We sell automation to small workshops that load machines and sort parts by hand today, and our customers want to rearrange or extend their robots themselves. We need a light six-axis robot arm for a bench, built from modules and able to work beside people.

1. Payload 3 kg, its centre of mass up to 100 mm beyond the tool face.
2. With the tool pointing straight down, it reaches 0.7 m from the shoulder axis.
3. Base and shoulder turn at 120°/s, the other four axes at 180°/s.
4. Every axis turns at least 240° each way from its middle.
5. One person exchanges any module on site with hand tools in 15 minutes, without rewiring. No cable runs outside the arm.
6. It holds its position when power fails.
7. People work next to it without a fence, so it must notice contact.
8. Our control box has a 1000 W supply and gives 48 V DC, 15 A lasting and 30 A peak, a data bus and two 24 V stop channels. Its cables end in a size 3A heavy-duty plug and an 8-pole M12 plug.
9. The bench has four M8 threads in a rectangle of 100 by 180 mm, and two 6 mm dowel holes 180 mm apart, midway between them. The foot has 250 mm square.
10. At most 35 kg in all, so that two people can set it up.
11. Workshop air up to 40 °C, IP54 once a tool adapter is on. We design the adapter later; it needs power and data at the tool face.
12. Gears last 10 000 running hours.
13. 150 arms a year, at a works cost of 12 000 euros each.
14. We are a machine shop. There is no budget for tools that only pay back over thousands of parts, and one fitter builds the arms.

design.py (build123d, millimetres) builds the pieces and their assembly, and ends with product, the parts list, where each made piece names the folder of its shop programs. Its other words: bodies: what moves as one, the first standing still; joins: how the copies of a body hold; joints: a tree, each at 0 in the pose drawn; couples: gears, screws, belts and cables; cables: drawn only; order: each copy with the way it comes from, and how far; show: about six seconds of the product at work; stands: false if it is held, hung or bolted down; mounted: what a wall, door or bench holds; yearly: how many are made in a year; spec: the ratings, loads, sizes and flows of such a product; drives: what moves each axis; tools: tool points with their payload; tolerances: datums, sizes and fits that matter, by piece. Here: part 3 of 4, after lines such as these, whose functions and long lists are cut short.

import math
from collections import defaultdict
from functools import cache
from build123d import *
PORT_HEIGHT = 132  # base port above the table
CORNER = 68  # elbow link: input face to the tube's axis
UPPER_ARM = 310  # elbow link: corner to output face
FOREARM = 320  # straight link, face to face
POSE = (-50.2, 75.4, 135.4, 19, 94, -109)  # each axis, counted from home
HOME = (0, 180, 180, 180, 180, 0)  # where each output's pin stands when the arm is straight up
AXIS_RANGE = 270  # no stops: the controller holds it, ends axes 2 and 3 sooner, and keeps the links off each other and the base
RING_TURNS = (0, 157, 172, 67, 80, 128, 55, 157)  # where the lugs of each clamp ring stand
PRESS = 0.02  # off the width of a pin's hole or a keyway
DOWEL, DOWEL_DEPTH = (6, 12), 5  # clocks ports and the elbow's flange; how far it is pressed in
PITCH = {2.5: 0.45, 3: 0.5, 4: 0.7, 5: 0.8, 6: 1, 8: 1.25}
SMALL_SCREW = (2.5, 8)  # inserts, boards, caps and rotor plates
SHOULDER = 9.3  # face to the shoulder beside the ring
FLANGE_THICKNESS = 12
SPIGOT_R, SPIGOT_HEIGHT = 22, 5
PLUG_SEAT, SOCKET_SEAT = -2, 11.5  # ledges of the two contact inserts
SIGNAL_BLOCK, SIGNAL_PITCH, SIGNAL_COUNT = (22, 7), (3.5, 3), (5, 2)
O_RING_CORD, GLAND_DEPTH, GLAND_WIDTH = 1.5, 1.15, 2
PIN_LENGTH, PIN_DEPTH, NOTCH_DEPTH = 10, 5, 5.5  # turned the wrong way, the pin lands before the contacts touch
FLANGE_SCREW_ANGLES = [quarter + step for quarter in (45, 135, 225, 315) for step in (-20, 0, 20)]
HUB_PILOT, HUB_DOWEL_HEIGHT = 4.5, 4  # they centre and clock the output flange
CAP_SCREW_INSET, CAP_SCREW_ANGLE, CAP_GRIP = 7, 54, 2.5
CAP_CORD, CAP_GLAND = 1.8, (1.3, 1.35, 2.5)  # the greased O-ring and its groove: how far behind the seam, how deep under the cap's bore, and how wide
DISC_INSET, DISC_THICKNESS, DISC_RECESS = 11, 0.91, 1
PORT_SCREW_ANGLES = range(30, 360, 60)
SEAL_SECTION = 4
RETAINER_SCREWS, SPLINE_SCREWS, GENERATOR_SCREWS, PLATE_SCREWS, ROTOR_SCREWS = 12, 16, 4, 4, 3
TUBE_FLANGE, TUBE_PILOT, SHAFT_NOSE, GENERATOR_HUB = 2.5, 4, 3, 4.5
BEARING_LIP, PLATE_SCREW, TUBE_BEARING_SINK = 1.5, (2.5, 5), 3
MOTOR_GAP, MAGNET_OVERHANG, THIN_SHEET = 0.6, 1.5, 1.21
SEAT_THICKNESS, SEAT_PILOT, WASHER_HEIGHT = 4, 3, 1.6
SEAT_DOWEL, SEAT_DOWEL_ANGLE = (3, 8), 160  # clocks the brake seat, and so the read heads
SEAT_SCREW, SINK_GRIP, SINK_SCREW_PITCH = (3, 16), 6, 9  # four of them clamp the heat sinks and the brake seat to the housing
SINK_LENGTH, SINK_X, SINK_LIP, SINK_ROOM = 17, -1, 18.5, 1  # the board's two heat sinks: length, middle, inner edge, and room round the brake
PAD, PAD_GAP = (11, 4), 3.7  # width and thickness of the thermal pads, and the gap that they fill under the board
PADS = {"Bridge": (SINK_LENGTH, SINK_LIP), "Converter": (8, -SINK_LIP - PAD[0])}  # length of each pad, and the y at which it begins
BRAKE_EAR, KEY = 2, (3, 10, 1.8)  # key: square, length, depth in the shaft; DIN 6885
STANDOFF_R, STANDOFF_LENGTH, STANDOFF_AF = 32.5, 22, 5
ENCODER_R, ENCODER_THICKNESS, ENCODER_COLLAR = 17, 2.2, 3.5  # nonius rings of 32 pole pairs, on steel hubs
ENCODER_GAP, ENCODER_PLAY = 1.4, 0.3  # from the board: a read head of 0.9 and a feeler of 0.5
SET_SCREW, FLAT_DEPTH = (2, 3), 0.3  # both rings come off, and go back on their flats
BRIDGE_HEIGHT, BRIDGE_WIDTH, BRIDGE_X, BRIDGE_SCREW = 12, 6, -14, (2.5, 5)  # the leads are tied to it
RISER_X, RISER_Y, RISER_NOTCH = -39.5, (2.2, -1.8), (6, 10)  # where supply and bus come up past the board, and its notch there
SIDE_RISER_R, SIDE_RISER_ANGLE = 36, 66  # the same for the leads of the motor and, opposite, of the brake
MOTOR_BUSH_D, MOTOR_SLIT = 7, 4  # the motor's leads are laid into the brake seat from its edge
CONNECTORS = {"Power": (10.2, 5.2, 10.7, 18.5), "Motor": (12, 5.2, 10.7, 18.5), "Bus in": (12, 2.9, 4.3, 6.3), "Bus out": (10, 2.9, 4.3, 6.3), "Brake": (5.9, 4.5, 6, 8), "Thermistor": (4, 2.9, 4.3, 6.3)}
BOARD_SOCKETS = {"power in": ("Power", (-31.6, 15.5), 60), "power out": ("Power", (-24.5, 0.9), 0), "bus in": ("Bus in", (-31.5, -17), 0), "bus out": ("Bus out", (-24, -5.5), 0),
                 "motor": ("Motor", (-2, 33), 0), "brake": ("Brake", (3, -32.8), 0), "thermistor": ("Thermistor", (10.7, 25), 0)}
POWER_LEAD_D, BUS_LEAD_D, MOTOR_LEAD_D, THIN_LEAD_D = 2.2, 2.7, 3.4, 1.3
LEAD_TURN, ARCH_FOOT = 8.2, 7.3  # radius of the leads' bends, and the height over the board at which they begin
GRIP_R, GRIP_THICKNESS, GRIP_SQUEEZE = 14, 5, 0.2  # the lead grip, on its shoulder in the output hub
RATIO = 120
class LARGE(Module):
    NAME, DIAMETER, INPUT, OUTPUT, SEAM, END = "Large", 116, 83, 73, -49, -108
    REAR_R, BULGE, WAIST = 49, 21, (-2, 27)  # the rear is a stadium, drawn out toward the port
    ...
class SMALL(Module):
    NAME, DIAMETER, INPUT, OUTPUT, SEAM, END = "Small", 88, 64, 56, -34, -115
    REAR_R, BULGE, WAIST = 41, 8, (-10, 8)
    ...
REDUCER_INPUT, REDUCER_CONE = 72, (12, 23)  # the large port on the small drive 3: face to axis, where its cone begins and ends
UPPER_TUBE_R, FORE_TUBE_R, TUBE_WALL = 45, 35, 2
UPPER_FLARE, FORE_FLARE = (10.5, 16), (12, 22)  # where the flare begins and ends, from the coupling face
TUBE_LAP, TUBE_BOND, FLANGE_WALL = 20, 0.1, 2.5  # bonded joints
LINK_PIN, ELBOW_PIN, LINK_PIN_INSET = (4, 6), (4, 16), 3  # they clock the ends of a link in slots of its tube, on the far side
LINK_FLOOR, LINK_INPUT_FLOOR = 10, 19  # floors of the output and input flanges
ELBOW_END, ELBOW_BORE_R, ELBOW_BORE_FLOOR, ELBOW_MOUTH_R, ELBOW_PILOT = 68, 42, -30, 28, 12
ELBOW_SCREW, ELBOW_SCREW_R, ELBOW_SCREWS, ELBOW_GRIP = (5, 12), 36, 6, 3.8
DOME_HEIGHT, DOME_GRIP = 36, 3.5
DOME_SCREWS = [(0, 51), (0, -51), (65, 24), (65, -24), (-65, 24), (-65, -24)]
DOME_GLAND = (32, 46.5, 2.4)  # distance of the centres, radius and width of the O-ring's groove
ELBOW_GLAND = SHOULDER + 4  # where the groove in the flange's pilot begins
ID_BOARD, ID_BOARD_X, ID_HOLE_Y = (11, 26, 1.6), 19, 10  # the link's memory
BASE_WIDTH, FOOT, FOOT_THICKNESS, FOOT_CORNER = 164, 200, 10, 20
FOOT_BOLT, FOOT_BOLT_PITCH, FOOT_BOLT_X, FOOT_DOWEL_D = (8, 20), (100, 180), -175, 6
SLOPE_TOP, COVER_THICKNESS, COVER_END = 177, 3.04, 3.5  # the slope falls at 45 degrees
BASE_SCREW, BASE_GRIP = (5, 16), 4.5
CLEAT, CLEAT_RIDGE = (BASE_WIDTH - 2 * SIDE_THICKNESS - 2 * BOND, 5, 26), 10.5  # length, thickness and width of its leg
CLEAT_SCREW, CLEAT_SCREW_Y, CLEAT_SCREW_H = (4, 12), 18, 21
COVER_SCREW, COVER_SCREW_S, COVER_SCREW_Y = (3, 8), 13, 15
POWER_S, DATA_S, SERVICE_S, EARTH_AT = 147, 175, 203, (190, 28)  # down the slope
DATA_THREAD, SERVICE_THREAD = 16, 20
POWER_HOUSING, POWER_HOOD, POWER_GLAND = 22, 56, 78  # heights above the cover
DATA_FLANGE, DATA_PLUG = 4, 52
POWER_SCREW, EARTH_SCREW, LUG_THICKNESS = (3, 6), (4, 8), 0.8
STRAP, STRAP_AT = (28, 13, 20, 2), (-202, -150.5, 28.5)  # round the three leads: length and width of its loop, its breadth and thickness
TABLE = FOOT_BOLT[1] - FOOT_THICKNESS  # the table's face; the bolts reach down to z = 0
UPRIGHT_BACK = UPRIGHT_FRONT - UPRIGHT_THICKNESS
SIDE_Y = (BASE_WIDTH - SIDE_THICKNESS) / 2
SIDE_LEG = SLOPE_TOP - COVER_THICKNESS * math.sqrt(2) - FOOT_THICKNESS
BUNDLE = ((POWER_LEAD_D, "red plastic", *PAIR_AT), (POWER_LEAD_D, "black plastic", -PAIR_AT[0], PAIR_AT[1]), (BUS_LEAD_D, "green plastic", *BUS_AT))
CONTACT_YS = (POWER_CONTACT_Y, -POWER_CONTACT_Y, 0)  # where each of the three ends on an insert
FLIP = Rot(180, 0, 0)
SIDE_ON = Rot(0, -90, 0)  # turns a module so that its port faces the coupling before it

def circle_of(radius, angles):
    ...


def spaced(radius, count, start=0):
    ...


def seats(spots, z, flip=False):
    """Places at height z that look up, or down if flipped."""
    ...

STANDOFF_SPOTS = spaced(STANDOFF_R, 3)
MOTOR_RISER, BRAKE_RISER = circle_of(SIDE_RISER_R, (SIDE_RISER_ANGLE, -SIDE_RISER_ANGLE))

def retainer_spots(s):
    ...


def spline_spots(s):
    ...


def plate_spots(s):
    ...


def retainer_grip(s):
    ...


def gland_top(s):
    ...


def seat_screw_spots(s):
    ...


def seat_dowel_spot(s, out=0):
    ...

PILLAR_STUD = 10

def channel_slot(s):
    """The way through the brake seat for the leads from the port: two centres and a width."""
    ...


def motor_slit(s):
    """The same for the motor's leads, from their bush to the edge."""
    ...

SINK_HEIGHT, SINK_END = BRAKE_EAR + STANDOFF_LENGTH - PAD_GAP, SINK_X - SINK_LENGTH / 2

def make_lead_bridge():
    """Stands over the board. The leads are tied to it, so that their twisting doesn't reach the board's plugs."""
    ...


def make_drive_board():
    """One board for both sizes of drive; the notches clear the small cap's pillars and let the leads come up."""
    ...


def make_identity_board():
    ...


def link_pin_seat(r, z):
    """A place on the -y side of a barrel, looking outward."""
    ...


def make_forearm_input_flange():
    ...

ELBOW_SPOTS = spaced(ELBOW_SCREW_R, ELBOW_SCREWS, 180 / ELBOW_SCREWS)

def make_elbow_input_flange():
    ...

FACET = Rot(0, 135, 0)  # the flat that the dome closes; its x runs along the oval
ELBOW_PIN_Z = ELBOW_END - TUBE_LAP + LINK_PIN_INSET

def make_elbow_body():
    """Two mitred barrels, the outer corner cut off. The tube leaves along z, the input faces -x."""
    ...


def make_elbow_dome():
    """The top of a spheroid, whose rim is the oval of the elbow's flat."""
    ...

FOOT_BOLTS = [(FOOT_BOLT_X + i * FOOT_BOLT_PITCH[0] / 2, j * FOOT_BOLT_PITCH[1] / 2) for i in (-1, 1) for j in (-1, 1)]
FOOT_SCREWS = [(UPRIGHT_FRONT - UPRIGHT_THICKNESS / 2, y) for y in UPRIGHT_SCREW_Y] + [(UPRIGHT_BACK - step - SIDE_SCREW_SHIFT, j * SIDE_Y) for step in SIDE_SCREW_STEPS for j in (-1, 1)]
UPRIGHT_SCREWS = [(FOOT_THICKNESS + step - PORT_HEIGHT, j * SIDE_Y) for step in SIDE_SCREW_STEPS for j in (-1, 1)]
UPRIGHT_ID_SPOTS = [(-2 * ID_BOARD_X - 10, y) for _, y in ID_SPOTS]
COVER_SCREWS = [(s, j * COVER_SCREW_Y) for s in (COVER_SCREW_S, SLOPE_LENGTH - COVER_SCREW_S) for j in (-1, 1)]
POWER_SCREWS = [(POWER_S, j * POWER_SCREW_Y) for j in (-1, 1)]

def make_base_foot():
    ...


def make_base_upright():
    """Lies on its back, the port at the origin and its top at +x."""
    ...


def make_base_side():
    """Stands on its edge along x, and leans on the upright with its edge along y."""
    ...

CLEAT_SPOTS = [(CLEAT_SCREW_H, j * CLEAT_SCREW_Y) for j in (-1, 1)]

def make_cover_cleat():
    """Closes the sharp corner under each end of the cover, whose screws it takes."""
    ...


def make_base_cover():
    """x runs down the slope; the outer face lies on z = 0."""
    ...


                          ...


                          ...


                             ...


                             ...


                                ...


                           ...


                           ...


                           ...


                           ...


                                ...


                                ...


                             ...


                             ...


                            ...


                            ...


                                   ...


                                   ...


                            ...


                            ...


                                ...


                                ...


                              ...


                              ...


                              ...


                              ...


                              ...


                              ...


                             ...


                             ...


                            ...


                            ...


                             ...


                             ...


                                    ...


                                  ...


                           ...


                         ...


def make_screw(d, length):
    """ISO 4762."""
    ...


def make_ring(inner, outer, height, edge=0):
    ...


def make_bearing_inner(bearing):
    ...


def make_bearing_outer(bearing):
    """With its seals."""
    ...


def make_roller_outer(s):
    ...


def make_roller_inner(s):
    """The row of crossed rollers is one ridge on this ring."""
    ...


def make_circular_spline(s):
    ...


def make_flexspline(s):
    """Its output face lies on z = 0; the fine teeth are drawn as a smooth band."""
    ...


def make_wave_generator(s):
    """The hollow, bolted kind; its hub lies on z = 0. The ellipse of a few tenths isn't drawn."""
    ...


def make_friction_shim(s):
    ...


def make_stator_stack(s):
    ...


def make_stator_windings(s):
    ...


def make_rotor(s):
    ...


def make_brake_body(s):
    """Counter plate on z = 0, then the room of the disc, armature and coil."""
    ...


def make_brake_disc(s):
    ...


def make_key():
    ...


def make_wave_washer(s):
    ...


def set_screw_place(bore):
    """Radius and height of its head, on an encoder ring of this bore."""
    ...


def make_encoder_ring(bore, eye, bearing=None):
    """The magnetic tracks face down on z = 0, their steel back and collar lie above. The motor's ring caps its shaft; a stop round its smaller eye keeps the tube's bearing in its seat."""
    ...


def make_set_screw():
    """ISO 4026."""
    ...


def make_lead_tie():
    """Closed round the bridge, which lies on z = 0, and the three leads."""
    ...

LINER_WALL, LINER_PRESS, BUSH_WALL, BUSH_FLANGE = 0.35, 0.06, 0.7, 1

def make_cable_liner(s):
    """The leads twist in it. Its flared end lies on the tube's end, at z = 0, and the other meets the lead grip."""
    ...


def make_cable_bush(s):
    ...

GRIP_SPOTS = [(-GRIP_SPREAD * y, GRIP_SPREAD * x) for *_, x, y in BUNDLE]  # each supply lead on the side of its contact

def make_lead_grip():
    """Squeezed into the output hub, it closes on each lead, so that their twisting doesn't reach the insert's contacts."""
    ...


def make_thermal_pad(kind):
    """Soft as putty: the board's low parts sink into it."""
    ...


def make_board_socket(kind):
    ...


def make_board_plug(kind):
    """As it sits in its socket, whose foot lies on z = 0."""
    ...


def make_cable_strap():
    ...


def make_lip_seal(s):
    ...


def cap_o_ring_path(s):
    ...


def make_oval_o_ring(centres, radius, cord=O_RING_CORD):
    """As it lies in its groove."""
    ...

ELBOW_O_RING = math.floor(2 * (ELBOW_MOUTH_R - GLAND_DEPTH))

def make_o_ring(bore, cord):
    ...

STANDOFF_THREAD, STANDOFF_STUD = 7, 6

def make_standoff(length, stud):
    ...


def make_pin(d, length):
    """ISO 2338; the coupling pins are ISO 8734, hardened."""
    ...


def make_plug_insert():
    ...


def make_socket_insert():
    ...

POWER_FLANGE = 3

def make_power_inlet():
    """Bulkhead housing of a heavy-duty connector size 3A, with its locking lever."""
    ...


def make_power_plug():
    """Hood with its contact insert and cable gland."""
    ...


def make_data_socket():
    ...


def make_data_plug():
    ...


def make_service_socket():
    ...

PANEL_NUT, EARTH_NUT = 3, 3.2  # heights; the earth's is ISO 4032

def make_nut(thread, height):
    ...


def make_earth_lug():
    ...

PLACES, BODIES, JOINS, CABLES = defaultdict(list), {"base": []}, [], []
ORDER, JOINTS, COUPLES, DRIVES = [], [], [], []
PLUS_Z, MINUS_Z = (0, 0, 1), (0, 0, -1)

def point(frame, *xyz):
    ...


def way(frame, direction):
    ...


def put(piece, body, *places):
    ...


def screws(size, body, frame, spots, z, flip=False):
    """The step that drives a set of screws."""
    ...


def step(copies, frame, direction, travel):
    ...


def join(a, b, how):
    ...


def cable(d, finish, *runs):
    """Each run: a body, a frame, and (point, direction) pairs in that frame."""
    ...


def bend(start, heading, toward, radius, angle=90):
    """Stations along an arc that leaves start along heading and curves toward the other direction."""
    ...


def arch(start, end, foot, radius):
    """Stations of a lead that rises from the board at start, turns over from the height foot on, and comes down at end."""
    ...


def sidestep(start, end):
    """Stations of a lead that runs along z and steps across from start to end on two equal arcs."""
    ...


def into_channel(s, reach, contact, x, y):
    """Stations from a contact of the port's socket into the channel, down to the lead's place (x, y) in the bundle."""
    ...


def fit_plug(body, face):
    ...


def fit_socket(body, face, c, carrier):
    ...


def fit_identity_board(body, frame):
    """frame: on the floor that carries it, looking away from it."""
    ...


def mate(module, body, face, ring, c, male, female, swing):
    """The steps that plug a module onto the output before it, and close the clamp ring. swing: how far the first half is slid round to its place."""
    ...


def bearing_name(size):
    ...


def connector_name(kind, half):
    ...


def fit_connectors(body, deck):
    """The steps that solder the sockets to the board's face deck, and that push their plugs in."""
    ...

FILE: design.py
def drive_leads(s, frame, out, reach, fixed, moving, lay):
    """From the port's insert to the board, from the board to the output's insert, and to motor, thermistor and brake. lay: how far the bundle winds in the output tube."""
    deck = frame * Pos(0, 0, s.BOARD_BACK) * FLIP
    spot = {name: place for name, (_, place, _) in BOARD_SOCKETS.items()}
    top = {name: CONNECTORS[kind][3] for name, (kind, _, _) in BOARD_SOCKETS.items()}
    level, power_half = ARCH_FOOT + LEAD_TURN, CONNECTORS["Power"][0] / 2
    for (d, finish, x, y), contact, held in zip(BUNDLE, CONTACT_YS, GRIP_SPOTS):
        if x:  # the two supply leads bend round one centre, and enter their right-angle plugs one above the other
            riser, entry = Vector(RISER_X, RISER_Y[0]), Vector(spot["power out"]) + Vector(power_half, 0)
            across = (Vector(spot["power in"]) - riser).normalized()
            riser += across * x
            inward = [*bend((riser.X, riser.Y, ARCH_FOOT), PLUS_Z, across, LEAD_TURN - x), (tuple(Vector(*spot["power in"], level - x) - across * power_half), tuple(across))]
            outward = [((entry.X, entry.Y, level + x), (1, 0, 0)), *bend((-LEAD_TURN, -y, level + x), (1, 0, 0), MINUS_Z, LEAD_TURN + x)]
        else:
            riser = Vector(RISER_X, RISER_Y[1])
            inward = [*arch((riser.X, riser.Y), spot["bus in"], ARCH_FOOT, LEAD_TURN), ((*spot["bus in"], top["bus in"]), MINUS_Z)]
            outward = [((*spot["bus out"], top["bus out"]), PLUS_Z), *arch(spot["bus out"], (0, -y), ARCH_FOOT, LEAD_TURN)]
        channel = [(fixed, frame * Pos(s.CHANNEL_X, 0, z) * Rot(0, 0, turn), ((x, y, 0), MINUS_Z)) for z, turn in ((s.SEAT_BACK + 12, 45), (s.SEAT_BACK, 0))]
        cable(d, finish, (fixed, frame, *into_channel(s, reach, contact, -y, x)), *channel, (fixed, deck, ((riser.X, riser.Y, 0), PLUS_Z), *inward))
        helix = [(moving if k > 2 else fixed, frame * Rot(0, 0, k * lay / 6), ((x, y, s.TUBE_END + k * (s.GRIP_SEAT - s.TUBE_END) / 6), PLUS_Z)) for k in range(1, 6)]
        fan = sidestep((*held, s.GRIP_SEAT + GRIP_THICKNESS), (0, contact, s.OUTPUT + PLUG_SEAT))
        cable(d, finish, (fixed, deck, *outward), *helix, (moving, out, ((*held, s.GRIP_SEAT), PLUS_Z), *fan))

    def from_stator(aside):
        bush = frame * Rot(0, 0, -SIDE_RISER_ANGLE)
        return fixed, bush, *[((s.STATOR_R - inset, aside, z), MINUS_Z) for inset, z in ((4, s.STACK_BACK - s.WINDING), (2.5, s.REAR + SEAT_PILOT), (2.5, s.SEAT_BACK))]

    turn, entry = 3 * MOTOR_LEAD_D, (spot["motor"][0] + CONNECTORS["Motor"][0] / 2, spot["motor"][1], level)
    cable(MOTOR_LEAD_D, "black plastic", from_stator(-0.8), (fixed, deck, ((*MOTOR_RISER, 0), PLUS_Z), *bend((*MOTOR_RISER, level - turn), PLUS_Z, (-1, 0, 0), turn), (entry, (-1, 0, 0))))
    turn, beside = 3 * THIN_LEAD_D, circle_of(SIDE_RISER_R - 1, [SIDE_RISER_ANGLE - 5])[0]
    cable(THIN_LEAD_D, "white plastic", from_stator(1.7), (fixed, deck, ((*beside, 0), PLUS_Z), *arch(beside, spot["thermistor"], top["thermistor"], turn)))
    cable(THIN_LEAD_D, "red plastic", (fixed, frame * Rot(0, 0, SIDE_RISER_ANGLE), *bend((s.BRAKE_R, 0, s.SEAT_BACK - 9), (1, 0, 0), MINUS_Z, SIDE_RISER_R - s.BRAKE_R)),
          (fixed, deck, ((*BRAKE_RISER, 0), PLUS_Z), *arch(BRAKE_RISER, spot["brake"], top["brake"], turn)))

def drive(number, s, face, c, reach, fixed):
    """One drive on the coupling face, in the order of its assembly. Gives its frame, its output face, its port and its output flange."""
    moving, motor, kind = f"link {number}", f"rotor {number}", s.NAME
    frame, angle, cup_pitch = face * Pos(0, 0, reach) * SIDE_ON, HOME[number - 1] + POSE[number - 1], 360 / s.CUP_SCREWS
    out, spin = frame * Rot(0, 0, angle), frame * Rot(0, 0, 90)
    output, tube_frame = out * Pos(0, 0, s.OUTPUT), frame * Rot(0, 0, math.remainder(angle, cup_pitch))  # the tube's flat faces away from the board's plugs
    at, back = lambda z, base=frame: base * Pos(0, 0, z), lambda z, base=frame: base * Pos(0, 0, z) * FLIP
    from_front, from_rear = lambda copies: step(copies, frame, PLUS_Z, 160), lambda copies: step(copies, frame, MINUS_Z, 160)

    def bearing(size, z, inner_body, outer_body):
        return put(bearing_name(size) + " inner ring", inner_body, at(z)) + put(bearing_name(size) + " outer ring", outer_body, at(z))

    def fit_encoder_ring(name, body, place, bore):
        collar, height = set_screw_place(bore)
        return [from_rear(put(f"{kind} {name} encoder ring", body, place)), step(put("Set screw with thread lock", body, place * Pos(collar, 0, height) * Rot(0, 90, 0)), place, (1, 0, 0), 5)]

    case = put(f"{kind} housing", fixed, frame)
    stator = put(f"{kind} stator stack", fixed, at(s.STACK_BACK)) + put(f"{kind} stator windings", fixed, at(s.STACK_BACK))
    join(stator[:1], case, "glue")

    shaft = put(f"{kind} motor shaft", motor, spin)
    rotor, key = put(f"{kind} rotor", motor, at(s.ROTOR_BACK)), put("Brake key", motor, spin * Location(Plane((s.BRAKE_SEAT_R - KEY[2], 0, s.KEY_MIDDLE), x_dir=(0, 0, 1), z_dir=(1, 0, 0))))
    nose_bearing, tail_bearing = bearing(s.NOSE_BEARING, s.NOSE_BEARING_BACK, motor, fixed), bearing(s.TAIL_BEARING, s.TAIL_BEARING_BACK, motor, fixed)
    tube_bearing = bearing(s.TUBE_BEARING, s.TUBE_BEARING_BACK, moving, motor)
    join(rotor, shaft, "glue")
    join(key + nose_bearing[:1] + tail_bearing[:1] + tube_bearing[1:], shaft, "press")
    shaft_steps = [{"put": shaft}, from_rear(rotor), from_rear(put(f"{kind} rotor plate", motor, back(s.ROTOR_BACK, spin))),
                   screws(SMALL_SCREW, motor, spin, spaced(s.ROTOR_SCREW_R, ROTOR_SCREWS), s.ROTOR_BACK - THIN_SHEET, flip=True),
                   from_rear(tail_bearing), from_rear(tube_bearing), step(key, spin, (1, 0, 0), 10)]

    hub = put(f"{kind} output hub", moving, out)
    hub_dowel = put(f"{kind} hub dowel", moving, out * Pos(-s.FLANGE_SCREW_R, 0, s.FLANGE_BACK + HUB_DOWEL_HEIGHT - s.HUB_DOWEL[1]))
    rollers = put(f"{kind} crossed roller inner ring", moving, at(s.ROLLER_BACK)) + put(f"{kind} crossed roller outer ring", fixed, at(s.ROLLER_BACK))
    cup, tube = put(f"{kind} flexspline", moving, at(s.CUP_FACE, out)), put(f"{kind} output tube", moving, tube_frame)
    join(hub_dowel, hub, "press")
    # The lock ring and every screw in a through hole are set with thread lock, which also seals them; no join names it
    hub_steps = [{"put": hub}, from_front(hub_dowel), from_rear(rollers), from_rear(put(f"{kind} lock ring", moving, at(s.ROLLER_BACK - s.LOCK_RING, out))),
                 from_rear(put(f"{kind} friction shim", moving, at(s.CUP_FACE, out))), from_rear(cup), from_rear(tube),
                 screws(s.CUP_SCREW, moving, out, spaced(s.CUP_SCREW_R, s.CUP_SCREWS), s.CUP_FLOOR - TUBE_FLANGE, flip=True)]
    gear_steps = [{"put": put(f"{kind} gear case", fixed, frame)}, from_front([f"@output hub {number}"]),
                  from_rear(put(f"{kind} circular spline", fixed, at(s.SPLINE_BACK))), screws(s.SPLINE_SCREW, fixed, frame, spline_spots(s), s.SPLINE_BACK, flip=True),
                  from_rear(put(f"{kind} gear case O-ring", fixed, at(s.CASE_FLOOR - GLAND_WIDTH / 2)))]

    generator = put(f"{kind} wave generator", motor, at(s.SHAFT_FACE, spin))
    retainer, seal = put(f"{kind} bearing retainer", fixed, at(s.ROLLER_FRONT)), put(f"{kind} lip seal", fixed, at(s.FRONT - SEAL_SECTION))
    flange = put(f"{kind} output flange", moving, output)
    grip = put("Lead grip", moving, at(s.GRIP_SEAT, out))
    join(seal, retainer, "press")  # its rubber rim is sold a few tenths over the bore, and drawn as it sits
    join(grip, hub, "press")
    brake = put(f"{kind} brake body", fixed, back(s.SEAT_BACK)) + put(f"{kind} brake disc", motor, back(s.SEAT_BACK, spin))
    liner = put(f"{kind} cable liner", moving, at(s.TUBE_END))
    seat = put(f"{kind} brake seat", fixed, frame)
    seat_dowel = put("Seat dowel", fixed, frame * Pos(*seat_dowel_spot(s), s.SEAT_BACK))
    sinks = put(f"{kind} heat sink", fixed, *[back(s.SEAT_BACK) * Pos(SINK_X, 0, 0) * Rot(0, 0, turn) for turn in (0, 180)])
    pads = [put(f"{name} thermal pad", fixed, back(s.SEAT_BACK) * Pos(SINK_END, y, SINK_HEIGHT))[0] for name, (_, y) in PADS.items()]
    bushes = put(f"{kind} cable bush", fixed, frame * Pos(*channel_slot(s)[1], s.SEAT_BACK)) + put("Motor lead bush", fixed, frame * Pos(*motor_slit(s)[0], s.SEAT_BACK))
    board, (sockets, plugs) = put("Drive board", fixed, back(s.BOARD_FRONT)), fit_connectors(fixed, back(s.BOARD_BACK))
    bridge_seat = s.BOARD_BACK - BRIDGE_HEIGHT
    bridge, tie = put("Lead bridge", fixed, back(bridge_seat)), put("Lead tie", fixed, back(bridge_seat) * Pos(BRIDGE_X, 0, 0))
    join(sockets["put"], board, "solder")
    join(tie, bridge, "tie")
    join(liner, tube, "press")
    join(bushes, seat, "press")
    join(seat_dowel, case, "press")
    for pad, sink in zip(pads, sinks):  # the sinks and the seat under them are bedded in thermal paste, which isn't drawn
        join([pad], [sink], "glue")
    cap, disc = put(f"{kind} rear cap", fixed, frame), put(f"{kind} cap disc", fixed, frame * Pos(-s.BULGE / 2, 0, s.END + DISC_RECESS - DISC_THICKNESS))
    join(disc, cap, "glue")
    # The cap's screws take low-strength thread lock and their pillars high-strength, so the pillars stay when the cap is opened
    cap_screws = put("Sealing screw with thread lock", fixed, *[frame * p for p in seats(s.PILLAR_SPOTS, s.LEDGE - CAP_GRIP, flip=True)])
    join(cap_screws, cap, "glue")  # no bond, but the sealing coat under their heads
    port = put(f"{kind} input port" if c is s else "Reducing input port", fixed, face)
    dowel = put("Dowel", fixed, face * Pos(-s.PORT_SCREW_R, 0, reach + s.PORT_SEAT + DOWEL_DEPTH - DOWEL[1]))
    join(dowel, case, "press")
    join(port, case, "glue")

    ORDER.append({"group": f"motor shaft {number}", "steps": shaft_steps})
    ORDER.append({"group": f"output hub {number}", "steps": hub_steps})
    ORDER.append({"group": f"gear {number}", "steps": gear_steps})
    ORDER.append({"group": f"board {number}", "steps": [{"put": board}, sockets]})
    ORDER.append({"group": f"drive {number}", "steps": [
        {"put": case}, from_rear(stator), from_front(nose_bearing), from_front(put(f"{kind} bearing plate", fixed, at(s.SHAFT_FACE))),
        screws(PLATE_SCREW, fixed, frame, plate_spots(s), s.SHAFT_FACE + THIN_SHEET), from_rear([f"@motor shaft {number}"]),
        from_rear(put(f"{kind} wave washer", fixed, at(s.TAIL_BEARING_BACK - WASHER_HEIGHT))), from_rear(seat_dowel), from_rear(seat), from_rear(bushes),
        from_rear(put(f"{kind} cap pillar", fixed, *[frame * p for p in seats(s.PILLAR_SPOTS, s.SEAT_BACK, flip=True)])),
        from_front(generator), screws(s.GENERATOR_SCREW, motor, spin, spaced(s.GENERATOR_SCREW_R, GENERATOR_SCREWS), s.SHAFT_FACE + s.GENERATOR_GRIP),
        from_front([f"@gear {number}"]), from_front(put(f"{kind} retainer O-ring", fixed, at(s.ROLLER_FRONT - GLAND_DEPTH / 2))),
        from_front(retainer), screws(s.RETAINER_SCREW, fixed, frame, retainer_spots(s), s.ROLLER_FRONT + retainer_grip(s)), from_front(seal),
        from_front(put("Spigot O-ring", moving, at(s.FLANGE_BACK + GLAND_WIDTH / 2))), from_front(grip),
        from_front(flange), screws(s.FLANGE_SCREW, moving, output, circle_of(s.FLANGE_SCREW_R, FLANGE_SCREW_ANGLES), -s.FLANGE_SCREW[0] - 0.5), *fit_plug(moving, output),
        from_rear(brake), from_rear(put("Board standoff", fixed, *[frame * p for p in seats(STANDOFF_SPOTS, s.SEAT_BACK - BRAKE_EAR, flip=True)])),
        *fit_encoder_ring("motor", motor, at(s.BOARD_FRONT + ENCODER_GAP, spin), s.BRAKE_SEAT_R),
        from_rear(sinks), screws(SEAT_SCREW, fixed, frame, seat_screw_spots(s), s.SEAT_BACK - SINK_GRIP, flip=True), from_rear(pads), from_rear([f"@board {number}"]),
        screws(SMALL_SCREW, fixed, frame, STANDOFF_SPOTS[:1], s.BOARD_BACK, flip=True), *fit_encoder_ring("output", moving, back(s.BOARD_BACK - ENCODER_GAP, tube_frame), s.JOURNAL_R), from_rear(liner),
        from_rear(put("Bridge standoff", fixed, *[frame * p for p in seats(STANDOFF_SPOTS[1:], s.BOARD_BACK, flip=True)])), from_rear(bridge),
        screws(BRIDGE_SCREW, fixed, frame, STANDOFF_SPOTS[1:], bridge_seat - THIN_SHEET, flip=True),
        from_rear(put(f"{kind} cap O-ring", fixed, at(gland_top(s) - CAP_GLAND[2] / 2))),
        step(dowel, face, MINUS_Z, 50), step(port, face, MINUS_Z, 50), screws(s.PORT_SCREW, fixed, face, circle_of(s.PORT_SCREW_R, PORT_SCREW_ANGLES), reach + s.PORT_SEAT - s.PORT_GRIP, flip=True), *fit_socket(fixed, face, c, port),
        plugs, {"put": tie, "in_place": "tied"}, from_rear(cap), from_rear(cap_screws), from_rear(disc)]})

    axis = {"type": "hinge", "on": fixed, "at": point(output, 0, 0, 0), "axis": way(frame, PLUS_Z)}
    JOINTS.append({"name": f"axis {number}", "moves": moving, "range": [-AXIS_RANGE - POSE[number - 1], AXIS_RANGE - POSE[number - 1]], **axis})
    JOINTS.append({"name": f"motor {number}", "moves": motor, **axis})
    COUPLES.append({"follows": f"motor {number}", "drive": f"axis {number}", "ratio": -RATIO, "between": generator + cup, "unit": True})
    DRIVES.append({"joint": f"axis {number}", "by": stator[:1] + rotor, "rated": s.RATED, "peak": s.PEAK, "speed": s.SPEED, "brake": True})
    drive_leads(s, frame, out, reach, fixed, moving, POSE[number - 1] + 90 - HOME[number - 1])
    return frame, output, port, flange


def link_pin(name, size, body, seat, carrier):
    """The step that presses it in, a little under the surface at seat."""
    pin = put(name, body, seat * Pos(0, 0, -size[1] - 0.1))
    join(pin, carrier, "press")
    return step(pin, seat, PLUS_Z, 20)


ID_CONTACT_X = SIGNAL_PITCH[0] * (SIGNAL_COUNT[0] - 1) / 2


def identity_lead(body, face, floor):
    """From the back of a link's plug insert to its memory."""
    cable(THIN_LEAD_D, "grey plastic", (body, face, ((ID_CONTACT_X, 0, PLUG_SEAT), MINUS_Z), *bend((ID_CONTACT_X, 0, floor - 7), MINUS_Z, (1, 0, 0), (ID_BOARD_X - ID_CONTACT_X) / 2, 180),
                                        ((ID_BOARD_X, 0, floor - ID_BOARD[2]), PLUS_Z)))


def elbow_link(face, body):
    frame = face * Pos(0, 0, CORNER) * SIDE_ON
    output, facet = frame * Pos(0, 0, UPPER_ARM), frame * FACET
    elbow, start, tube = put("Elbow body", body, frame), put("Elbow input flange", body, face), put("Upper arm tube", body, frame * Pos(0, 0, ELBOW_END - TUBE_LAP))
    end = put("Upper arm output flange", body, output)
    dowel = put("Dowel", body, face * Pos(-ELBOW_SCREW_R, 0, SHOULDER + DOWEL_DEPTH - DOWEL[1]))
    join(dowel, elbow, "press")
    join(tube, elbow + end, "glue")
    ORDER.append({"group": "elbow flange", "steps": [{"put": start}, step(put("Elbow O-ring", body, face * Pos(0, 0, ELBOW_GLAND + GLAND_WIDTH / 2)), face, PLUS_Z, 20)]})
    ORDER.append({"group": "upper arm end", "steps": [
        {"put": end}, link_pin("Link pin", LINK_PIN, body, output * link_pin_seat(UPPER_TUBE_R, -UPPER_FLARE[1] - LINK_PIN_INSET), end),
        *fit_identity_board(body, output * Pos(ID_BOARD_X, 0, -LINK_FLOOR) * FLIP), *fit_plug(body, output)]})
    ORDER.append({"group": "elbow link", "steps": [
        {"put": elbow}, step(dowel, face, MINUS_Z, 20), step(["@elbow flange"], face, MINUS_Z, 30), screws(ELBOW_SCREW, body, face, ELBOW_SPOTS, SHOULDER - ELBOW_GRIP, flip=True), *fit_socket(body, face, LARGE, start),
        link_pin("Elbow pin", ELBOW_PIN, body, frame * link_pin_seat(LARGE.R, ELBOW_PIN_Z), elbow),
        step(tube, frame, PLUS_Z, 40), step(["@upper arm end"], frame, PLUS_Z, 40), step(put("Dome O-ring", body, facet * Pos(DOME_GLAND[0] / 2, 0, GLAND_DEPTH / 2)), facet, PLUS_Z, 20),
        step(put("Elbow dome", body, facet), facet, PLUS_Z, 20), screws(SMALL_SCREW, body, facet, DOME_SCREWS, DOME_GRIP)]})
    for (d, finish, *_), y in zip(BUNDLE, CONTACT_YS):
        turn = 25
        cable(d, finish, (body, frame, ((SOCKET_SEAT - CORNER, y, 0), (1, 0, 0)), *bend((-turn, y, 0), (1, 0, 0), PLUS_Z, turn), ((0, y, UPPER_ARM + PLUG_SEAT), PLUS_Z)))
    identity_lead(body, output, -LINK_FLOOR)
    return frame, output, start, end


def straight_link(face, body):
    output = face * Pos(0, 0, FOREARM)
    start, tube, end = put("Forearm input flange", body, face), put("Forearm tube", body, face * Pos(0, 0, FORE_FLARE[1])), put("Forearm output flange", body, output)
    join(tube, start + end, "glue")
    ORDER.append({"group": "forearm end", "steps": [
        {"put": end}, link_pin("Link pin", LINK_PIN, body, output * link_pin_seat(FORE_TUBE_R, -FORE_FLARE[1] - LINK_PIN_INSET), end),
        *fit_identity_board(body, output * Pos(ID_BOARD_X, 0, -LINK_FLOOR) * FLIP), *fit_plug(body, output)]})
    ORDER.append({"group": "straight link", "steps": [
        {"put": start}, link_pin("Link pin", LINK_PIN, body, face * link_pin_seat(FORE_TUBE_R, FORE_FLARE[1] + LINK_PIN_INSET), start),
        *fit_socket(body, face, SMALL, start), step(tube, face, PLUS_Z, 40), step(["@forearm end"], face, PLUS_Z, 40)]})
    for (d, finish, *_), y in zip(BUNDLE, CONTACT_YS):
        cable(d, finish, (body, face, ((0, y, SOCKET_SEAT), PLUS_Z), ((0, y, FOREARM + PLUG_SEAT), PLUS_Z)))
    identity_lead(body, output, -LINK_FLOOR)
    return face, output, start, end


def base():
    world = Pos(0, 0, TABLE)
    upright = world * Location(Plane((UPRIGHT_BACK, 0, PORT_HEIGHT), x_dir=(0, 0, 1), z_dir=(1, 0, 0)))
    port = world * Pos(-LARGE.INPUT, 0, PORT_HEIGHT) * SIDE_ON.inverse()
    slope = world * Location(Plane((UPRIGHT_BACK, 0, SLOPE_TOP), x_dir=(-1, 0, -1), z_dir=(-1, 0, 1)))
    cleats = [world * Location(Plane((UPRIGHT_BACK, 0, FOOT_THICKNESS + SIDE_LEG), x_dir=(0, 0, -1), z_dir=(-1, 0, 0))), world * Pos(UPRIGHT_BACK - SIDE_LEG, 0, FOOT_THICKNESS)]
    sides = [world * Location(Plane((UPRIGHT_BACK, j * SIDE_Y, FOOT_THICKNESS), x_dir=(-1, 0, 0), z_dir=(0, 1, 0))) for j in (-1, 1)]
    flange, inlet, plug = put("Large output flange", "base", port), put("Power inlet", "base", slope * Pos(POWER_S, 0, 0)), put("Power plug", "base", slope * Pos(POWER_S, 0, POWER_HOUSING))
    dowel = put("Large hub dowel", "base", port * Pos(-LARGE.FLANGE_SCREW_R, 0, HUB_DOWEL_HEIGHT - FLANGE_THICKNESS - LARGE.HUB_DOWEL[1]))
    ORDER.append({"group": "cover", "steps": [
        {"put": put("Base cover", "base", slope)}, step(inlet, slope, PLUS_Z, 20), screws(POWER_SCREW, "base", slope, POWER_SCREWS, POWER_FLANGE),
        step(put("Data socket", "base", slope * Pos(DATA_S, 0, 0)) + put("Service socket", "base", slope * Pos(SERVICE_S, 0, 0)), slope, PLUS_Z, 25),
        step(put("Data socket nut", "base", slope * Pos(DATA_S, 0, -COVER_THICKNESS) * FLIP) + put("Service socket nut", "base", slope * Pos(SERVICE_S, 0, -COVER_THICKNESS) * FLIP), slope, MINUS_Z, 25),
        step(put("Earth lug", "base", slope * Pos(*EARTH_AT, 0)), slope, PLUS_Z, 10), screws(EARTH_SCREW, "base", slope, [EARTH_AT], LUG_THICKNESS),
        step(put("Earth nut", "base", slope * Pos(*EARTH_AT, -COVER_THICKNESS) * FLIP), slope, MINUS_Z, 10)]})
    ORDER.append({"group": "base", "steps": [
        {"put": put("Base upright", "base", upright)}, *fit_identity_board("base", upright * Pos(UPRIGHT_ID_SPOTS[0][0], 0, 0) * FLIP),
        step(put("Base side", "base", *sides), world, (-1, 0, 0), 20), screws(BASE_SCREW, "base", upright, UPRIGHT_SCREWS, BASE_GRIP),
        step(put("Base foot", "base", world), world, MINUS_Z, 20), screws(BASE_SCREW, "base", world, FOOT_SCREWS, FOOT_THICKNESS - BASE_GRIP, flip=True),
        *[move for cleat in cleats for move in (step(put("Cover cleat", "base", cleat), cleat, PLUS_Z, 20), screws(CLEAT_SCREW, "base", cleat, CLEAT_SPOTS, CLEAT[1]))],
        step(dowel, port, PLUS_Z, 20), step(flange, port, PLUS_Z, 20), screws(LARGE.FLANGE_SCREW, "base", port, circle_of(LARGE.FLANGE_SCREW_R, FLANGE_SCREW_ANGLES), -LARGE.FLANGE_SCREW[0] - 0.5), *fit_plug("base", port),
        step(["@cover"], slope, PLUS_Z, 40), screws(COVER_SCREW, "base", slope, COVER_SCREWS, 0)]})
    foot, wall, cover, flanks, ends = ["Base foot-1"], ["Base upright-1"], ["Base cover-1"], ["Base side-1", "Base side-2"], ["Cover cleat-1", "Cover cleat-2"]
    for a, b in ((wall, foot + flange + ends[:1]), (foot, ends[1:]), (flanks, foot + wall + ends), (cover, flanks + ends)):
        join(a, b, "glue")  # flange sealant, which parts again; the screws carry
    join(dowel, wall, "press")
    join(plug, inlet, "press")  # its contacts grip, and the inlet's lever locks it
    strap = put("Cable strap", "base", world * Location(Plane(STRAP_AT, x_dir=(0.7, 0, 0.45), z_dir=(0.45, -0.7, -0.7))))
    setting_up = [step(put("Foot bolt", "base", *[world * at for at in seats(FOOT_BOLTS, FOOT_THICKNESS)]), world, PLUS_Z, 40),
                  step(plug + put("Data plug", "base", slope * Pos(DATA_S, 0, DATA_FLANGE)), slope, PLUS_Z, 25), {"put": strap, "in_place": "tied"}]
    for (d, finish, x, _), y in zip(BUNDLE, CONTACT_YS):
        start, middle = ((POWER_S, -3 * x, -8), (-173, 4 * x, 87)) if x else ((DATA_S, 0, -15), (-157, 0, 63))
        cable(d, finish, ("base", slope, (start, MINUS_Z)), ("base", world, (middle, PLUS_Z)), ("base", port, ((0, y, -45), PLUS_Z), ((0, y, PLUG_SEAT), PLUS_Z)))
    cable(THIN_LEAD_D, "grey plastic", ("base", slope, ((SERVICE_S, 0, -14), MINUS_Z)), ("base", world, ((-190, 0, 17), (1, 0, 0)), ((-140, 0, 50), PLUS_Z)),
          ("base", upright, ((UPRIGHT_ID_SPOTS[0][0], 0, -ID_BOARD[2]), PLUS_Z)))
    cable(THIN_LEAD_D, "grey plastic", ("base", port, ((ID_CONTACT_X, 0, PLUG_SEAT), MINUS_Z), *bend((ID_CONTACT_X, 0, -30), MINUS_Z, (1, 0, 0), (-UPRIGHT_ID_SPOTS[0][0] - 2 - ID_CONTACT_X) / 2, 180)),
          ("base", upright, ((UPRIGHT_ID_SPOTS[0][0] + 2, 0, -ID_BOARD[2]), PLUS_Z)))
    cable(9, "black rubber", ("base", slope, ((POWER_S, 0, POWER_GLAND), PLUS_Z)),
          ("base", world, ((-276, -32, 143), (0.2, -1, 0.1)), ((-232, -92, 107), (0.6, -0.7, -0.75)), ((-197, -148, 35), (0.4, -0.55, -0.9)), ((-172, -190, 4.5), (0.6, -1, 0))))
    cable(6, "#1f9e9a plastic", ("base", slope, ((DATA_S, 0, DATA_PLUG), PLUS_Z)),
          ("base", world, ((-286, -28, 117), (0.1, -1, 0)), ((-244, -92, 73), (0.6, -0.75, -0.6)), ((-204, -152, 28), (0.5, -0.7, -0.6)), ((-179, -194, 3), (0.6, -1, 0))))
    lug = ("base", slope, ((EARTH_AT[0], EARTH_AT[1] + 18, 3), (0, 1, 0)))  # the earth comes from the control box, and goes on to the table
    cable(5, "light grey plastic", lug, ("base", world, ((-240, -82, 48), (0.3, -1, 0)), ((-208, -152, 21), (0.4, -1, -0.45)), ((-186, -198, 2.5), (0.6, -1, 0))))
    cable(5, "light grey plastic", lug, ("base", world, ((-285, -88, 45), (-1, -0.3, -0.2)), ((-383, -100, 20), (-1, -0.2, -0.1)), ((-448, -130, 28), (-1, -0.4, 0)), ((-466, -140, 2.5), (-0.2, -0.1, -1))))
    return port, flange, setting_up


def build_arm():
    """From the base outward: each module, its size, and the body that its input belongs to."""
    face, male, bolts = base()
    frame, mates = face, {}
    chain = [("drive 1", LARGE, LARGE, "base"), ("drive 2", LARGE, LARGE, "link 1"), ("elbow link", None, LARGE, "link 2"), ("drive 3", SMALL, LARGE, "link 2"),
             ("drive 4", SMALL, SMALL, "link 3"), ("straight link", None, SMALL, "link 4"), ("drive 5", SMALL, SMALL, "link 4"), ("drive 6", SMALL, SMALL, "link 5")]
    for (module, s, c, body), turn in zip(chain, RING_TURNS):
        ring = Location(Plane(face.position, x_dir=way(frame, (1, 0, 0)), z_dir=way(face, PLUS_Z))) * Rot(0, 0, turn)
        if s:
            frame, output, female, next_male = drive(int(module[-1]), s, face, c, s.INPUT if s is c else REDUCER_INPUT, body)
        else:
            frame, output, female, next_male = (elbow_link if c is LARGE else straight_link)(face, body)
        mates[module] = mate("forearm" if module == "drive 4" else module, body, face, ring, c, male, female, turn if module == "drive 4" else 0)  # drive 3's large port is in the way
        face, male = output, next_male
    ORDER.append({"group": "forearm", "steps": [{"put": ["@drive 4"]}, *mates.pop("straight link")]})
    ORDER.extend([{"put": ["@base"]}, *bolts, *[move for steps in mates.values() for move in steps]])
    return face, male


TOOL_FACE, TOOL_FLANGE = build_arm()


def copies(name, piece):
    return [at * piece for at in PLACES[name]]


if __name__ == "__main__":
    assembly = Compound(children=[
        *copies("Large output flange", make_large_output_flange()),  # Large output flange
        *copies("Power inlet", make_power_inlet()),  # Power inlet
        *copies("Power plug", make_power_plug()),  # Power plug
        *copies("Base cover", make_base_cover()),  # Base cover
        *copies("Data socket", make_data_socket()),  # Data socket
        *copies("Service socket", make_service_socket()),  # Service socket
        *copies("Data socket nut", make_nut(DATA_THREAD, PANEL_NUT)),  # Data socket nut
        *copies("Service socket nut", make_nut(SERVICE_THREAD, PANEL_NUT)),  # Service socket nut
        *copies("Earth lug", make_earth_lug()),  # Earth lug
        *copies("Earth nut", make_nut(EARTH_SCREW[0], EARTH_NUT)),  # Earth nut
        *copies("Base upright", make_base_upright()),  # Base upright
        *copies("Identity board", make_identity_board()),  # Identity board
        *copies("Base side", make_base_side()),  # Base side
        *copies("Base foot", make_base_foot()),  # Base foot
        *copies("Cover cleat", make_cover_cleat()),  # Cover cleat
        *copies("Plug insert", make_plug_insert()),  # Plug insert
        *copies("Foot bolt", make_screw(*FOOT_BOLT)),  # Foot bolt
        *copies("Data plug", make_data_plug()),  # Data plug
        *copies("Cable strap", make_cable_strap()),  # Cable strap
        *copies("Large housing", make_large_housing()),  # Large housing
        *copies("Large stator stack", make_stator_stack(LARGE)),  # Large stator stack
        *copies("Large stator windings", make_stator_windings(LARGE)),  # Large stator windings
        *copies("Large motor shaft", make_large_motor_shaft()),  # Large motor shaft
        *copies("Large rotor", make_rotor(LARGE)),  # Large rotor
        *copies("Brake key", make_key()),  # Brake key
        *copies("Bearing 6807 inner ring", make_bearing_inner(LARGE.NOSE_BEARING)),  # Bearing 6807 inner ring
        *copies("Bearing 6807 outer ring", make_bearing_outer(LARGE.NOSE_BEARING)),  # Bearing 6807 outer ring
        *copies("Bearing 6805 inner ring", make_bearing_inner(LARGE.TAIL_BEARING)),  # Bearing 6805 inner ring
        *copies("Bearing 6805 outer ring", make_bearing_outer(LARGE.TAIL_BEARING)),  # Bearing 6805 outer ring
        *copies("Large rotor plate", make_large_rotor_plate()),  # Large rotor plate
        *copies("Large output hub", make_large_output_hub()),  # Large output hub
        *copies("Large crossed roller inner ring", make_roller_inner(LARGE)),  # Large crossed roller inner ring
        *copies("Large crossed roller outer ring", make_roller_outer(LARGE)),  # Large crossed roller outer ring
        *copies("Large flexspline", make_flexspline(LARGE)),  # Large flexspline
        *copies("Large output tube", make_large_output_tube()),  # Large output tube
        *copies("Large lock ring", make_large_lock_ring()),  # Large lock ring
        *copies("Large friction shim", make_friction_shim(LARGE)),  # Large friction shim
        *copies("Large wave generator", make_wave_generator(LARGE)),  # Large wave generator
        *copies("Large bearing retainer", make_large_bearing_retainer()),  # Large bearing retainer
        *copies("Large lip seal", make_lip_seal(LARGE)),  # Large lip seal
        *copies("Large brake body", make_brake_body(LARGE)),  # Large brake body
        *copies("Large brake disc", make_brake_disc(LARGE)),  # Large brake disc
        *copies("Bearing 6702 inner ring", make_bearing_inner(LARGE.TUBE_BEARING)),  # Bearing 6702 inner ring
        *copies("Bearing 6702 outer ring", make_bearing_outer(LARGE.TUBE_BEARING)),  # Bearing 6702 outer ring
        *copies("Large motor encoder ring", make_encoder_ring(LARGE.BRAKE_SEAT_R, LARGE.SHAFT_BORE_R, LARGE.TUBE_BEARING)),  # Large motor encoder ring
        *copies("Large output encoder ring", make_encoder_ring(LARGE.JOURNAL_R, LARGE.JOURNAL_R)),  # Large output encoder ring
        *copies("Large cable liner", make_cable_liner(LARGE)),  # Large cable liner
        *copies("Large brake seat", make_large_brake_seat()),  # Large brake seat
        *copies("Seat dowel", make_pin(*SEAT_DOWEL)),  # Seat dowel
        *copies("Large heat sink", make_large_heat_sink()),  # Large heat sink
        *copies("Bridge thermal pad", make_thermal_pad("Bridge")),  # Bridge thermal pad
        *copies("Converter thermal pad", make_thermal_pad("Converter")),  # Converter thermal pad
        *copies("Large cable bush", make_cable_bush(LARGE)),  # Large cable bush
        *copies("Set screw with thread lock", make_set_screw()),  # Set screw with thread lock
        *copies("Lead bridge", make_lead_bridge()),  # Lead bridge
        *copies("Lead tie", make_lead_tie()),  # Lead tie
        *copies("Motor lead bush", make_ring(MOTOR_BUSH_D / 2 - BUSH_WALL, MOTOR_BUSH_D / 2 + PRESS, SEAT_THICKNESS)),  # Motor lead bush
        *copies("Large rear cap", make_large_rear_cap()),  # Large rear cap
        *copies("Large cap disc", make_large_cap_disc()),  # Large cap disc
        *copies("Sealing screw with thread lock", make_screw(*SMALL_SCREW)),  # Sealing screw with thread lock
        *copies("Large input port", make_large_input_port()),  # Large input port
        *copies("Dowel", make_pin(*DOWEL)),  # Dowel
        *copies("Large wave washer", make_wave_washer(LARGE)),  # Large wave washer
        *copies("Large cap pillar", make_standoff(LARGE.PILLAR, PILLAR_STUD)),  # Large cap pillar
        *copies("Large gear case", make_large_gear_case()),  # Large gear case
        *copies("Large gear case O-ring", make_o_ring(2 * LARGE.SPLINE_R, O_RING_CORD)),  # Large gear case O-ring
        *copies("Large bearing plate", make_large_bearing_plate()),  # Large bearing plate
        *copies("Large hub dowel", make_pin(*LARGE.HUB_DOWEL)),  # Large hub dowel
        *copies("Large circular spline", make_circular_spline(LARGE)),  # Large circular spline
        *copies("Large retainer O-ring", make_o_ring(LARGE.ROLLER[1], O_RING_CORD)),  # Large retainer O-ring
        *copies("Spigot O-ring", make_o_ring(2 * SPIGOT_R, O_RING_CORD)),  # Spigot O-ring
        *copies("Board standoff", make_standoff(STANDOFF_LENGTH, STANDOFF_STUD)),  # Board standoff
        *copies("Drive board", make_drive_board()),  # Drive board
        *copies("Power socket of the board", make_board_socket("Power")),  # Power socket of the board
        *copies("Power plug of the board", make_board_plug("Power")),  # Power plug of the board
        *copies("Motor socket of the board", make_board_socket("Motor")),  # Motor socket of the board
        *copies("Motor plug of the board", make_board_plug("Motor")),  # Motor plug of the board
        *copies("Bus in socket of the board", make_board_socket("Bus in")),  # Bus in socket of the board
        *copies("Bus in plug of the board", make_board_plug("Bus in")),  # Bus in plug of the board
        *copies("Bus out socket of the board", make_board_socket("Bus out")),  # Bus out socket of the board
        *copies("Bus out plug of the board", make_board_plug("Bus out")),  # Bus out plug of the board
        *copies("Brake socket of the board", make_board_socket("Brake")),  # Brake socket of the board
        *copies("Brake plug of the board", make_board_plug("Brake")),  # Brake plug of the board
        *copies("Thermistor socket of the board", make_board_socket("Thermistor")),  # Thermistor socket of the board
        *copies("Thermistor plug of the board", make_board_plug("Thermistor")),  # Thermistor plug of the board
        *copies("Lead grip", make_lead_grip()),  # Lead grip

        *copies("Bridge standoff", make_standoff(BRIDGE_HEIGHT, STANDOFF_STUD)),  # Bridge standoff
        *copies("Large cap O-ring", make_oval_o_ring(*cap_o_ring_path(LARGE))),  # Large cap O-ring
        *copies("Large coupling pin", make_pin(LARGE.PIN_D, PIN_LENGTH)),  # Large coupling pin
        *copies("Socket insert", make_socket_insert()),  # Socket insert
        *copies("Large clamp half", make_large_clamp_half()),  # Large clamp half
        *copies("Elbow body", make_elbow_body()),  # Elbow body
        *copies("Elbow input flange", make_elbow_input_flange()),  # Elbow input flange
        *copies("Upper arm tube", make_upper_arm_tube()),  # Upper arm tube
        *copies("Upper arm output flange", make_upper_arm_output_flange()),  # Upper arm output flange
        *copies("Elbow pin", make_pin(*ELBOW_PIN)),  # Elbow pin
        *copies("Link pin", make_pin(*LINK_PIN)),  # Link pin
        *copies("Elbow O-ring", make_o_ring(ELBOW_O_RING, O_RING_CORD)),  # Elbow O-ring
        *copies("Dome O-ring", make_oval_o_ring(*DOME_GLAND[:2])),  # Dome O-ring
        *copies("Elbow dome", make_elbow_dome()),  # Elbow dome
        *copies("Small housing", make_small_housing()),  # Small housing
        *copies("Small stator stack", make_stator_stack(SMALL)),  # Small stator stack
        *copies("Small stator windings", make_stator_windings(SMALL)),  # Small stator windings
        *copies("Small motor shaft", make_small_motor_shaft()),  # Small motor shaft
        *copies("Small rotor", make_rotor(SMALL)),  # Small rotor
        *copies("Bearing 6804 inner ring", make_bearing_inner(SMALL.TAIL_BEARING)),  # Bearing 6804 inner ring
        *copies("Bearing 6804 outer ring", make_bearing_outer(SMALL.TAIL_BEARING)),  # Bearing 6804 outer ring
        *copies("Small rotor plate", make_small_rotor_plate()),  # Small rotor plate
        *copies("Small output hub", make_small_output_hub()),  # Small output hub
        *copies("Small crossed roller inner ring", make_roller_inner(SMALL)),  # Small crossed roller inner ring
        *copies("Small crossed roller outer ring", make_roller_outer(SMALL)),  # Small crossed roller outer ring
        *copies("Small flexspline", make_flexspline(SMALL)),  # Small flexspline
        *copies("Small output tube", make_small_output_tube()),  # Small output tube
        *copies("Small lock ring", make_small_lock_ring()),  # Small lock ring
        *copies("Small friction shim", make_friction_shim(SMALL)),  # Small friction shim
        *copies("Small wave generator", make_wave_generator(SMALL)),  # Small wave generator
        *copies("Small bearing retainer", make_small_bearing_retainer()),  # Small bearing retainer
        *copies("Small lip seal", make_lip_seal(SMALL)),  # Small lip seal
        *copies("Small output flange", make_small_output_flange()),  # Small output flange
        *copies("Small brake body", make_brake_body(SMALL)),  # Small brake body
        *copies("Small brake disc", make_brake_disc(SMALL)),  # Small brake disc
        *copies("Bearing 6700 inner ring", make_bearing_inner(SMALL.TUBE_BEARING)),  # Bearing 6700 inner ring
        *copies("Bearing 6700 outer ring", make_bearing_outer(SMALL.TUBE_BEARING)),  # Bearing 6700 outer ring
        *copies("Small motor encoder ring", make_encoder_ring(SMALL.BRAKE_SEAT_R, SMALL.SHAFT_BORE_R, SMALL.TUBE_BEARING)),  # Small motor encoder ring
        *copies("Small output encoder ring", make_encoder_ring(SMALL.JOURNAL_R, SMALL.JOURNAL_R)),  # Small output encoder ring
        *copies("Small cable liner", make_cable_liner(SMALL)),  # Small cable liner
        *copies("Small brake seat", make_small_brake_seat()),  # Small brake seat
        *copies("Small heat sink", make_small_heat_sink()),  # Small heat sink
        *copies("Small cable bush", make_cable_bush(SMALL)),  # Small cable bush
        *copies("Small rear cap", make_small_rear_cap()),  # Small rear cap
        *copies("Small cap disc", make_small_cap_disc()),  # Small cap disc
        *copies("Reducing input port", make_reducing_input_port()),  # Reducing input port
        *copies("Small wave washer", make_wave_washer(SMALL)),  # Small wave washer
        *copies("Small cap pillar", make_standoff(SMALL.PILLAR, PILLAR_STUD)),  # Small cap pillar
        *copies("Small gear case", make_small_gear_case()),  # Small gear case
        *copies("Small gear case O-ring", make_o_ring(2 * SMALL.SPLINE_R, O_RING_CORD)),  # Small gear case O-ring
        *copies("Small bearing plate", make_small_bearing_plate()),  # Small bearing plate
        *copies("Small hub dowel", make_pin(*SMALL.HUB_DOWEL)),  # Small hub dowel
        *copies("Small circular spline", make_circular_spline(SMALL)),  # Small circular spline
        *copies("Small retainer O-ring", make_o_ring(SMALL.ROLLER[1], O_RING_CORD)),  # Small retainer O-ring
        *copies("Small cap O-ring", make_oval_o_ring(*cap_o_ring_path(SMALL))),  # Small cap O-ring
        *copies("Small input port", make_small_input_port()),  # Small input port
        *copies("Small coupling pin", make_pin(SMALL.PIN_D, PIN_LENGTH)),  # Small coupling pin
        *copies("Small clamp half", make_small_clamp_half()),  # Small clamp half
        *copies("Forearm input flange", make_forearm_input_flange()),  # Forearm input flange
        *copies("Forearm tube", make_forearm_tube()),  # Forearm tube
        *copies("Forearm output flange", make_forearm_output_flange()),  # Forearm output flange
        *copies("Screw M2.5x5 with thread lock", make_screw(2.5, 5)),  # Screw M2.5x5 with thread lock
        *copies("Screw M2.5x8 with thread lock", make_screw(2.5, 8)),  # Screw M2.5x8 with thread lock
        *copies("Screw M2.5x10 with thread lock", make_screw(2.5, 10)),  # Screw M2.5x10 with thread lock
        *copies("Screw M3x6 with thread lock", make_screw(3, 6)),  # Screw M3x6 with thread lock
        *copies("Screw M3x8 with thread lock", make_screw(3, 8)),  # Screw M3x8 with thread lock
        *copies("Screw M3x12 with thread lock", make_screw(3, 12)),  # Screw M3x12 with thread lock
        *copies("Screw M3x14 with thread lock", make_screw(3, 14)),  # Screw M3x14 with thread lock
        *copies("Screw M3x16 with thread lock", make_screw(3, 16)),  # Screw M3x16 with thread lock
        *copies("Screw M4x8 with thread lock", make_screw(4, 8)),  # Screw M4x8 with thread lock
        *copies("Screw M4x12 with thread lock", make_screw(4, 12)),  # Screw M4x12 with thread lock
        *copies("Screw M4x14 with thread lock", make_screw(4, 14)),  # Screw M4x14 with thread lock
        *copies("Screw M4x16 with thread lock", make_screw(4, 16)),  # Screw M4x16 with thread lock
        *copies("Screw M4x20 with thread lock", make_screw(4, 20)),  # Screw M4x20 with thread lock
        *copies("Screw M5x12 with thread lock", make_screw(5, 12)),  # Screw M5x12 with thread lock
        *copies("Screw M5x16 with thread lock", make_screw(5, 16)),  # Screw M5x16 with thread lock
        *copies("Screw M5x20 with thread lock", make_screw(5, 20)),  # Screw M5x20 with thread lock
    ])


def made(name, material, finish, **more):
    return {name: {"folder": name.lower().replace(" ", "_"), "material": material, "finish": finish, **more}}


def bought(name, sold_as, material, finish, grams, **more):
    return {name: {"bought": sold_as, "material": material, "finish": finish, "grams": grams, **more}}


def thread(male, d, pitch, z0, z1):
    return {"male": male, "d": d, "pitch": pitch, "from": [0, 0, z0], "to": [0, 0, z1]}


def standoff(name, length, stud, grams, lock=""):
    d = SMALL_SCREW[0]
    return bought(name, f"male-female hexagon standoff M{d} x {length} + {stud}, {STANDOFF_AF} across flats, stainless{lock}", "stainless steel 303", "steel", grams,
                  threads=[thread(True, d, PITCH[d], 0, -stud), thread(False, d, PITCH[d], length, length - STANDOFF_THREAD)])


def oval_o_ring(name, centres, radius, cord=O_RING_CORD):
    bore = math.floor(2 * radius - cord + 2 * centres / math.pi)
    return bought(name, f"O-ring {bore} x {cord}, nbr", "rubber NBR", "black rubber", round(0.003 * bore * cord ** 2, 1))


def thermal_pad(kind, grams):
    return bought(f"{kind} thermal pad", f"self-adhesive thermal gap pad {PADS[kind][0]} x {PAD[0]} x {PAD[1]}, putty type, insulating, 6 W/mK", "silicone", "light grey rubber", grams)


def o_ring(name, bore, cord):
    return {name: {"bought": f"ORING {bore}x{cord}", "material": "rubber NBR"}}


ALLOY, HARD_ALLOY, STAINLESS = "aluminium 6061-T6", "aluminium 7075-T6", "stainless steel 303"
SATIN, TEAL, DARK = "aluminium", "#1fa89e anodised aluminium", "#4a4b52 anodised aluminium"


def dowel_pin(name, size):
    return {name: {"bought": "ISO2338 {}x{}".format(*size)}}


def encoder_ring(name, bore, grams):
    (_, height), collar = set_screw_place(bore), bore + SET_SCREW[1]
    return bought(name, f"axial nonius encoder ring {2 * ENCODER_R}, 32 and 31 pole pairs at 1.5 mm, on a steel hub with bore {2 * bore:g} and set screw thread", "rubber-bonded ferrite on steel", "black plastic", grams,
                  threads=[{"male": False, "d": SET_SCREW[0], "pitch": 0.4, "from": [collar, 0, height], "to": [bore, 0, height]}])


def connector(kind, socket, plug, finish, grams):
    return bought(connector_name(kind, "socket"), socket, "pa66", finish, grams) | bought(connector_name(kind, "plug"), plug, "pa66", finish, grams)
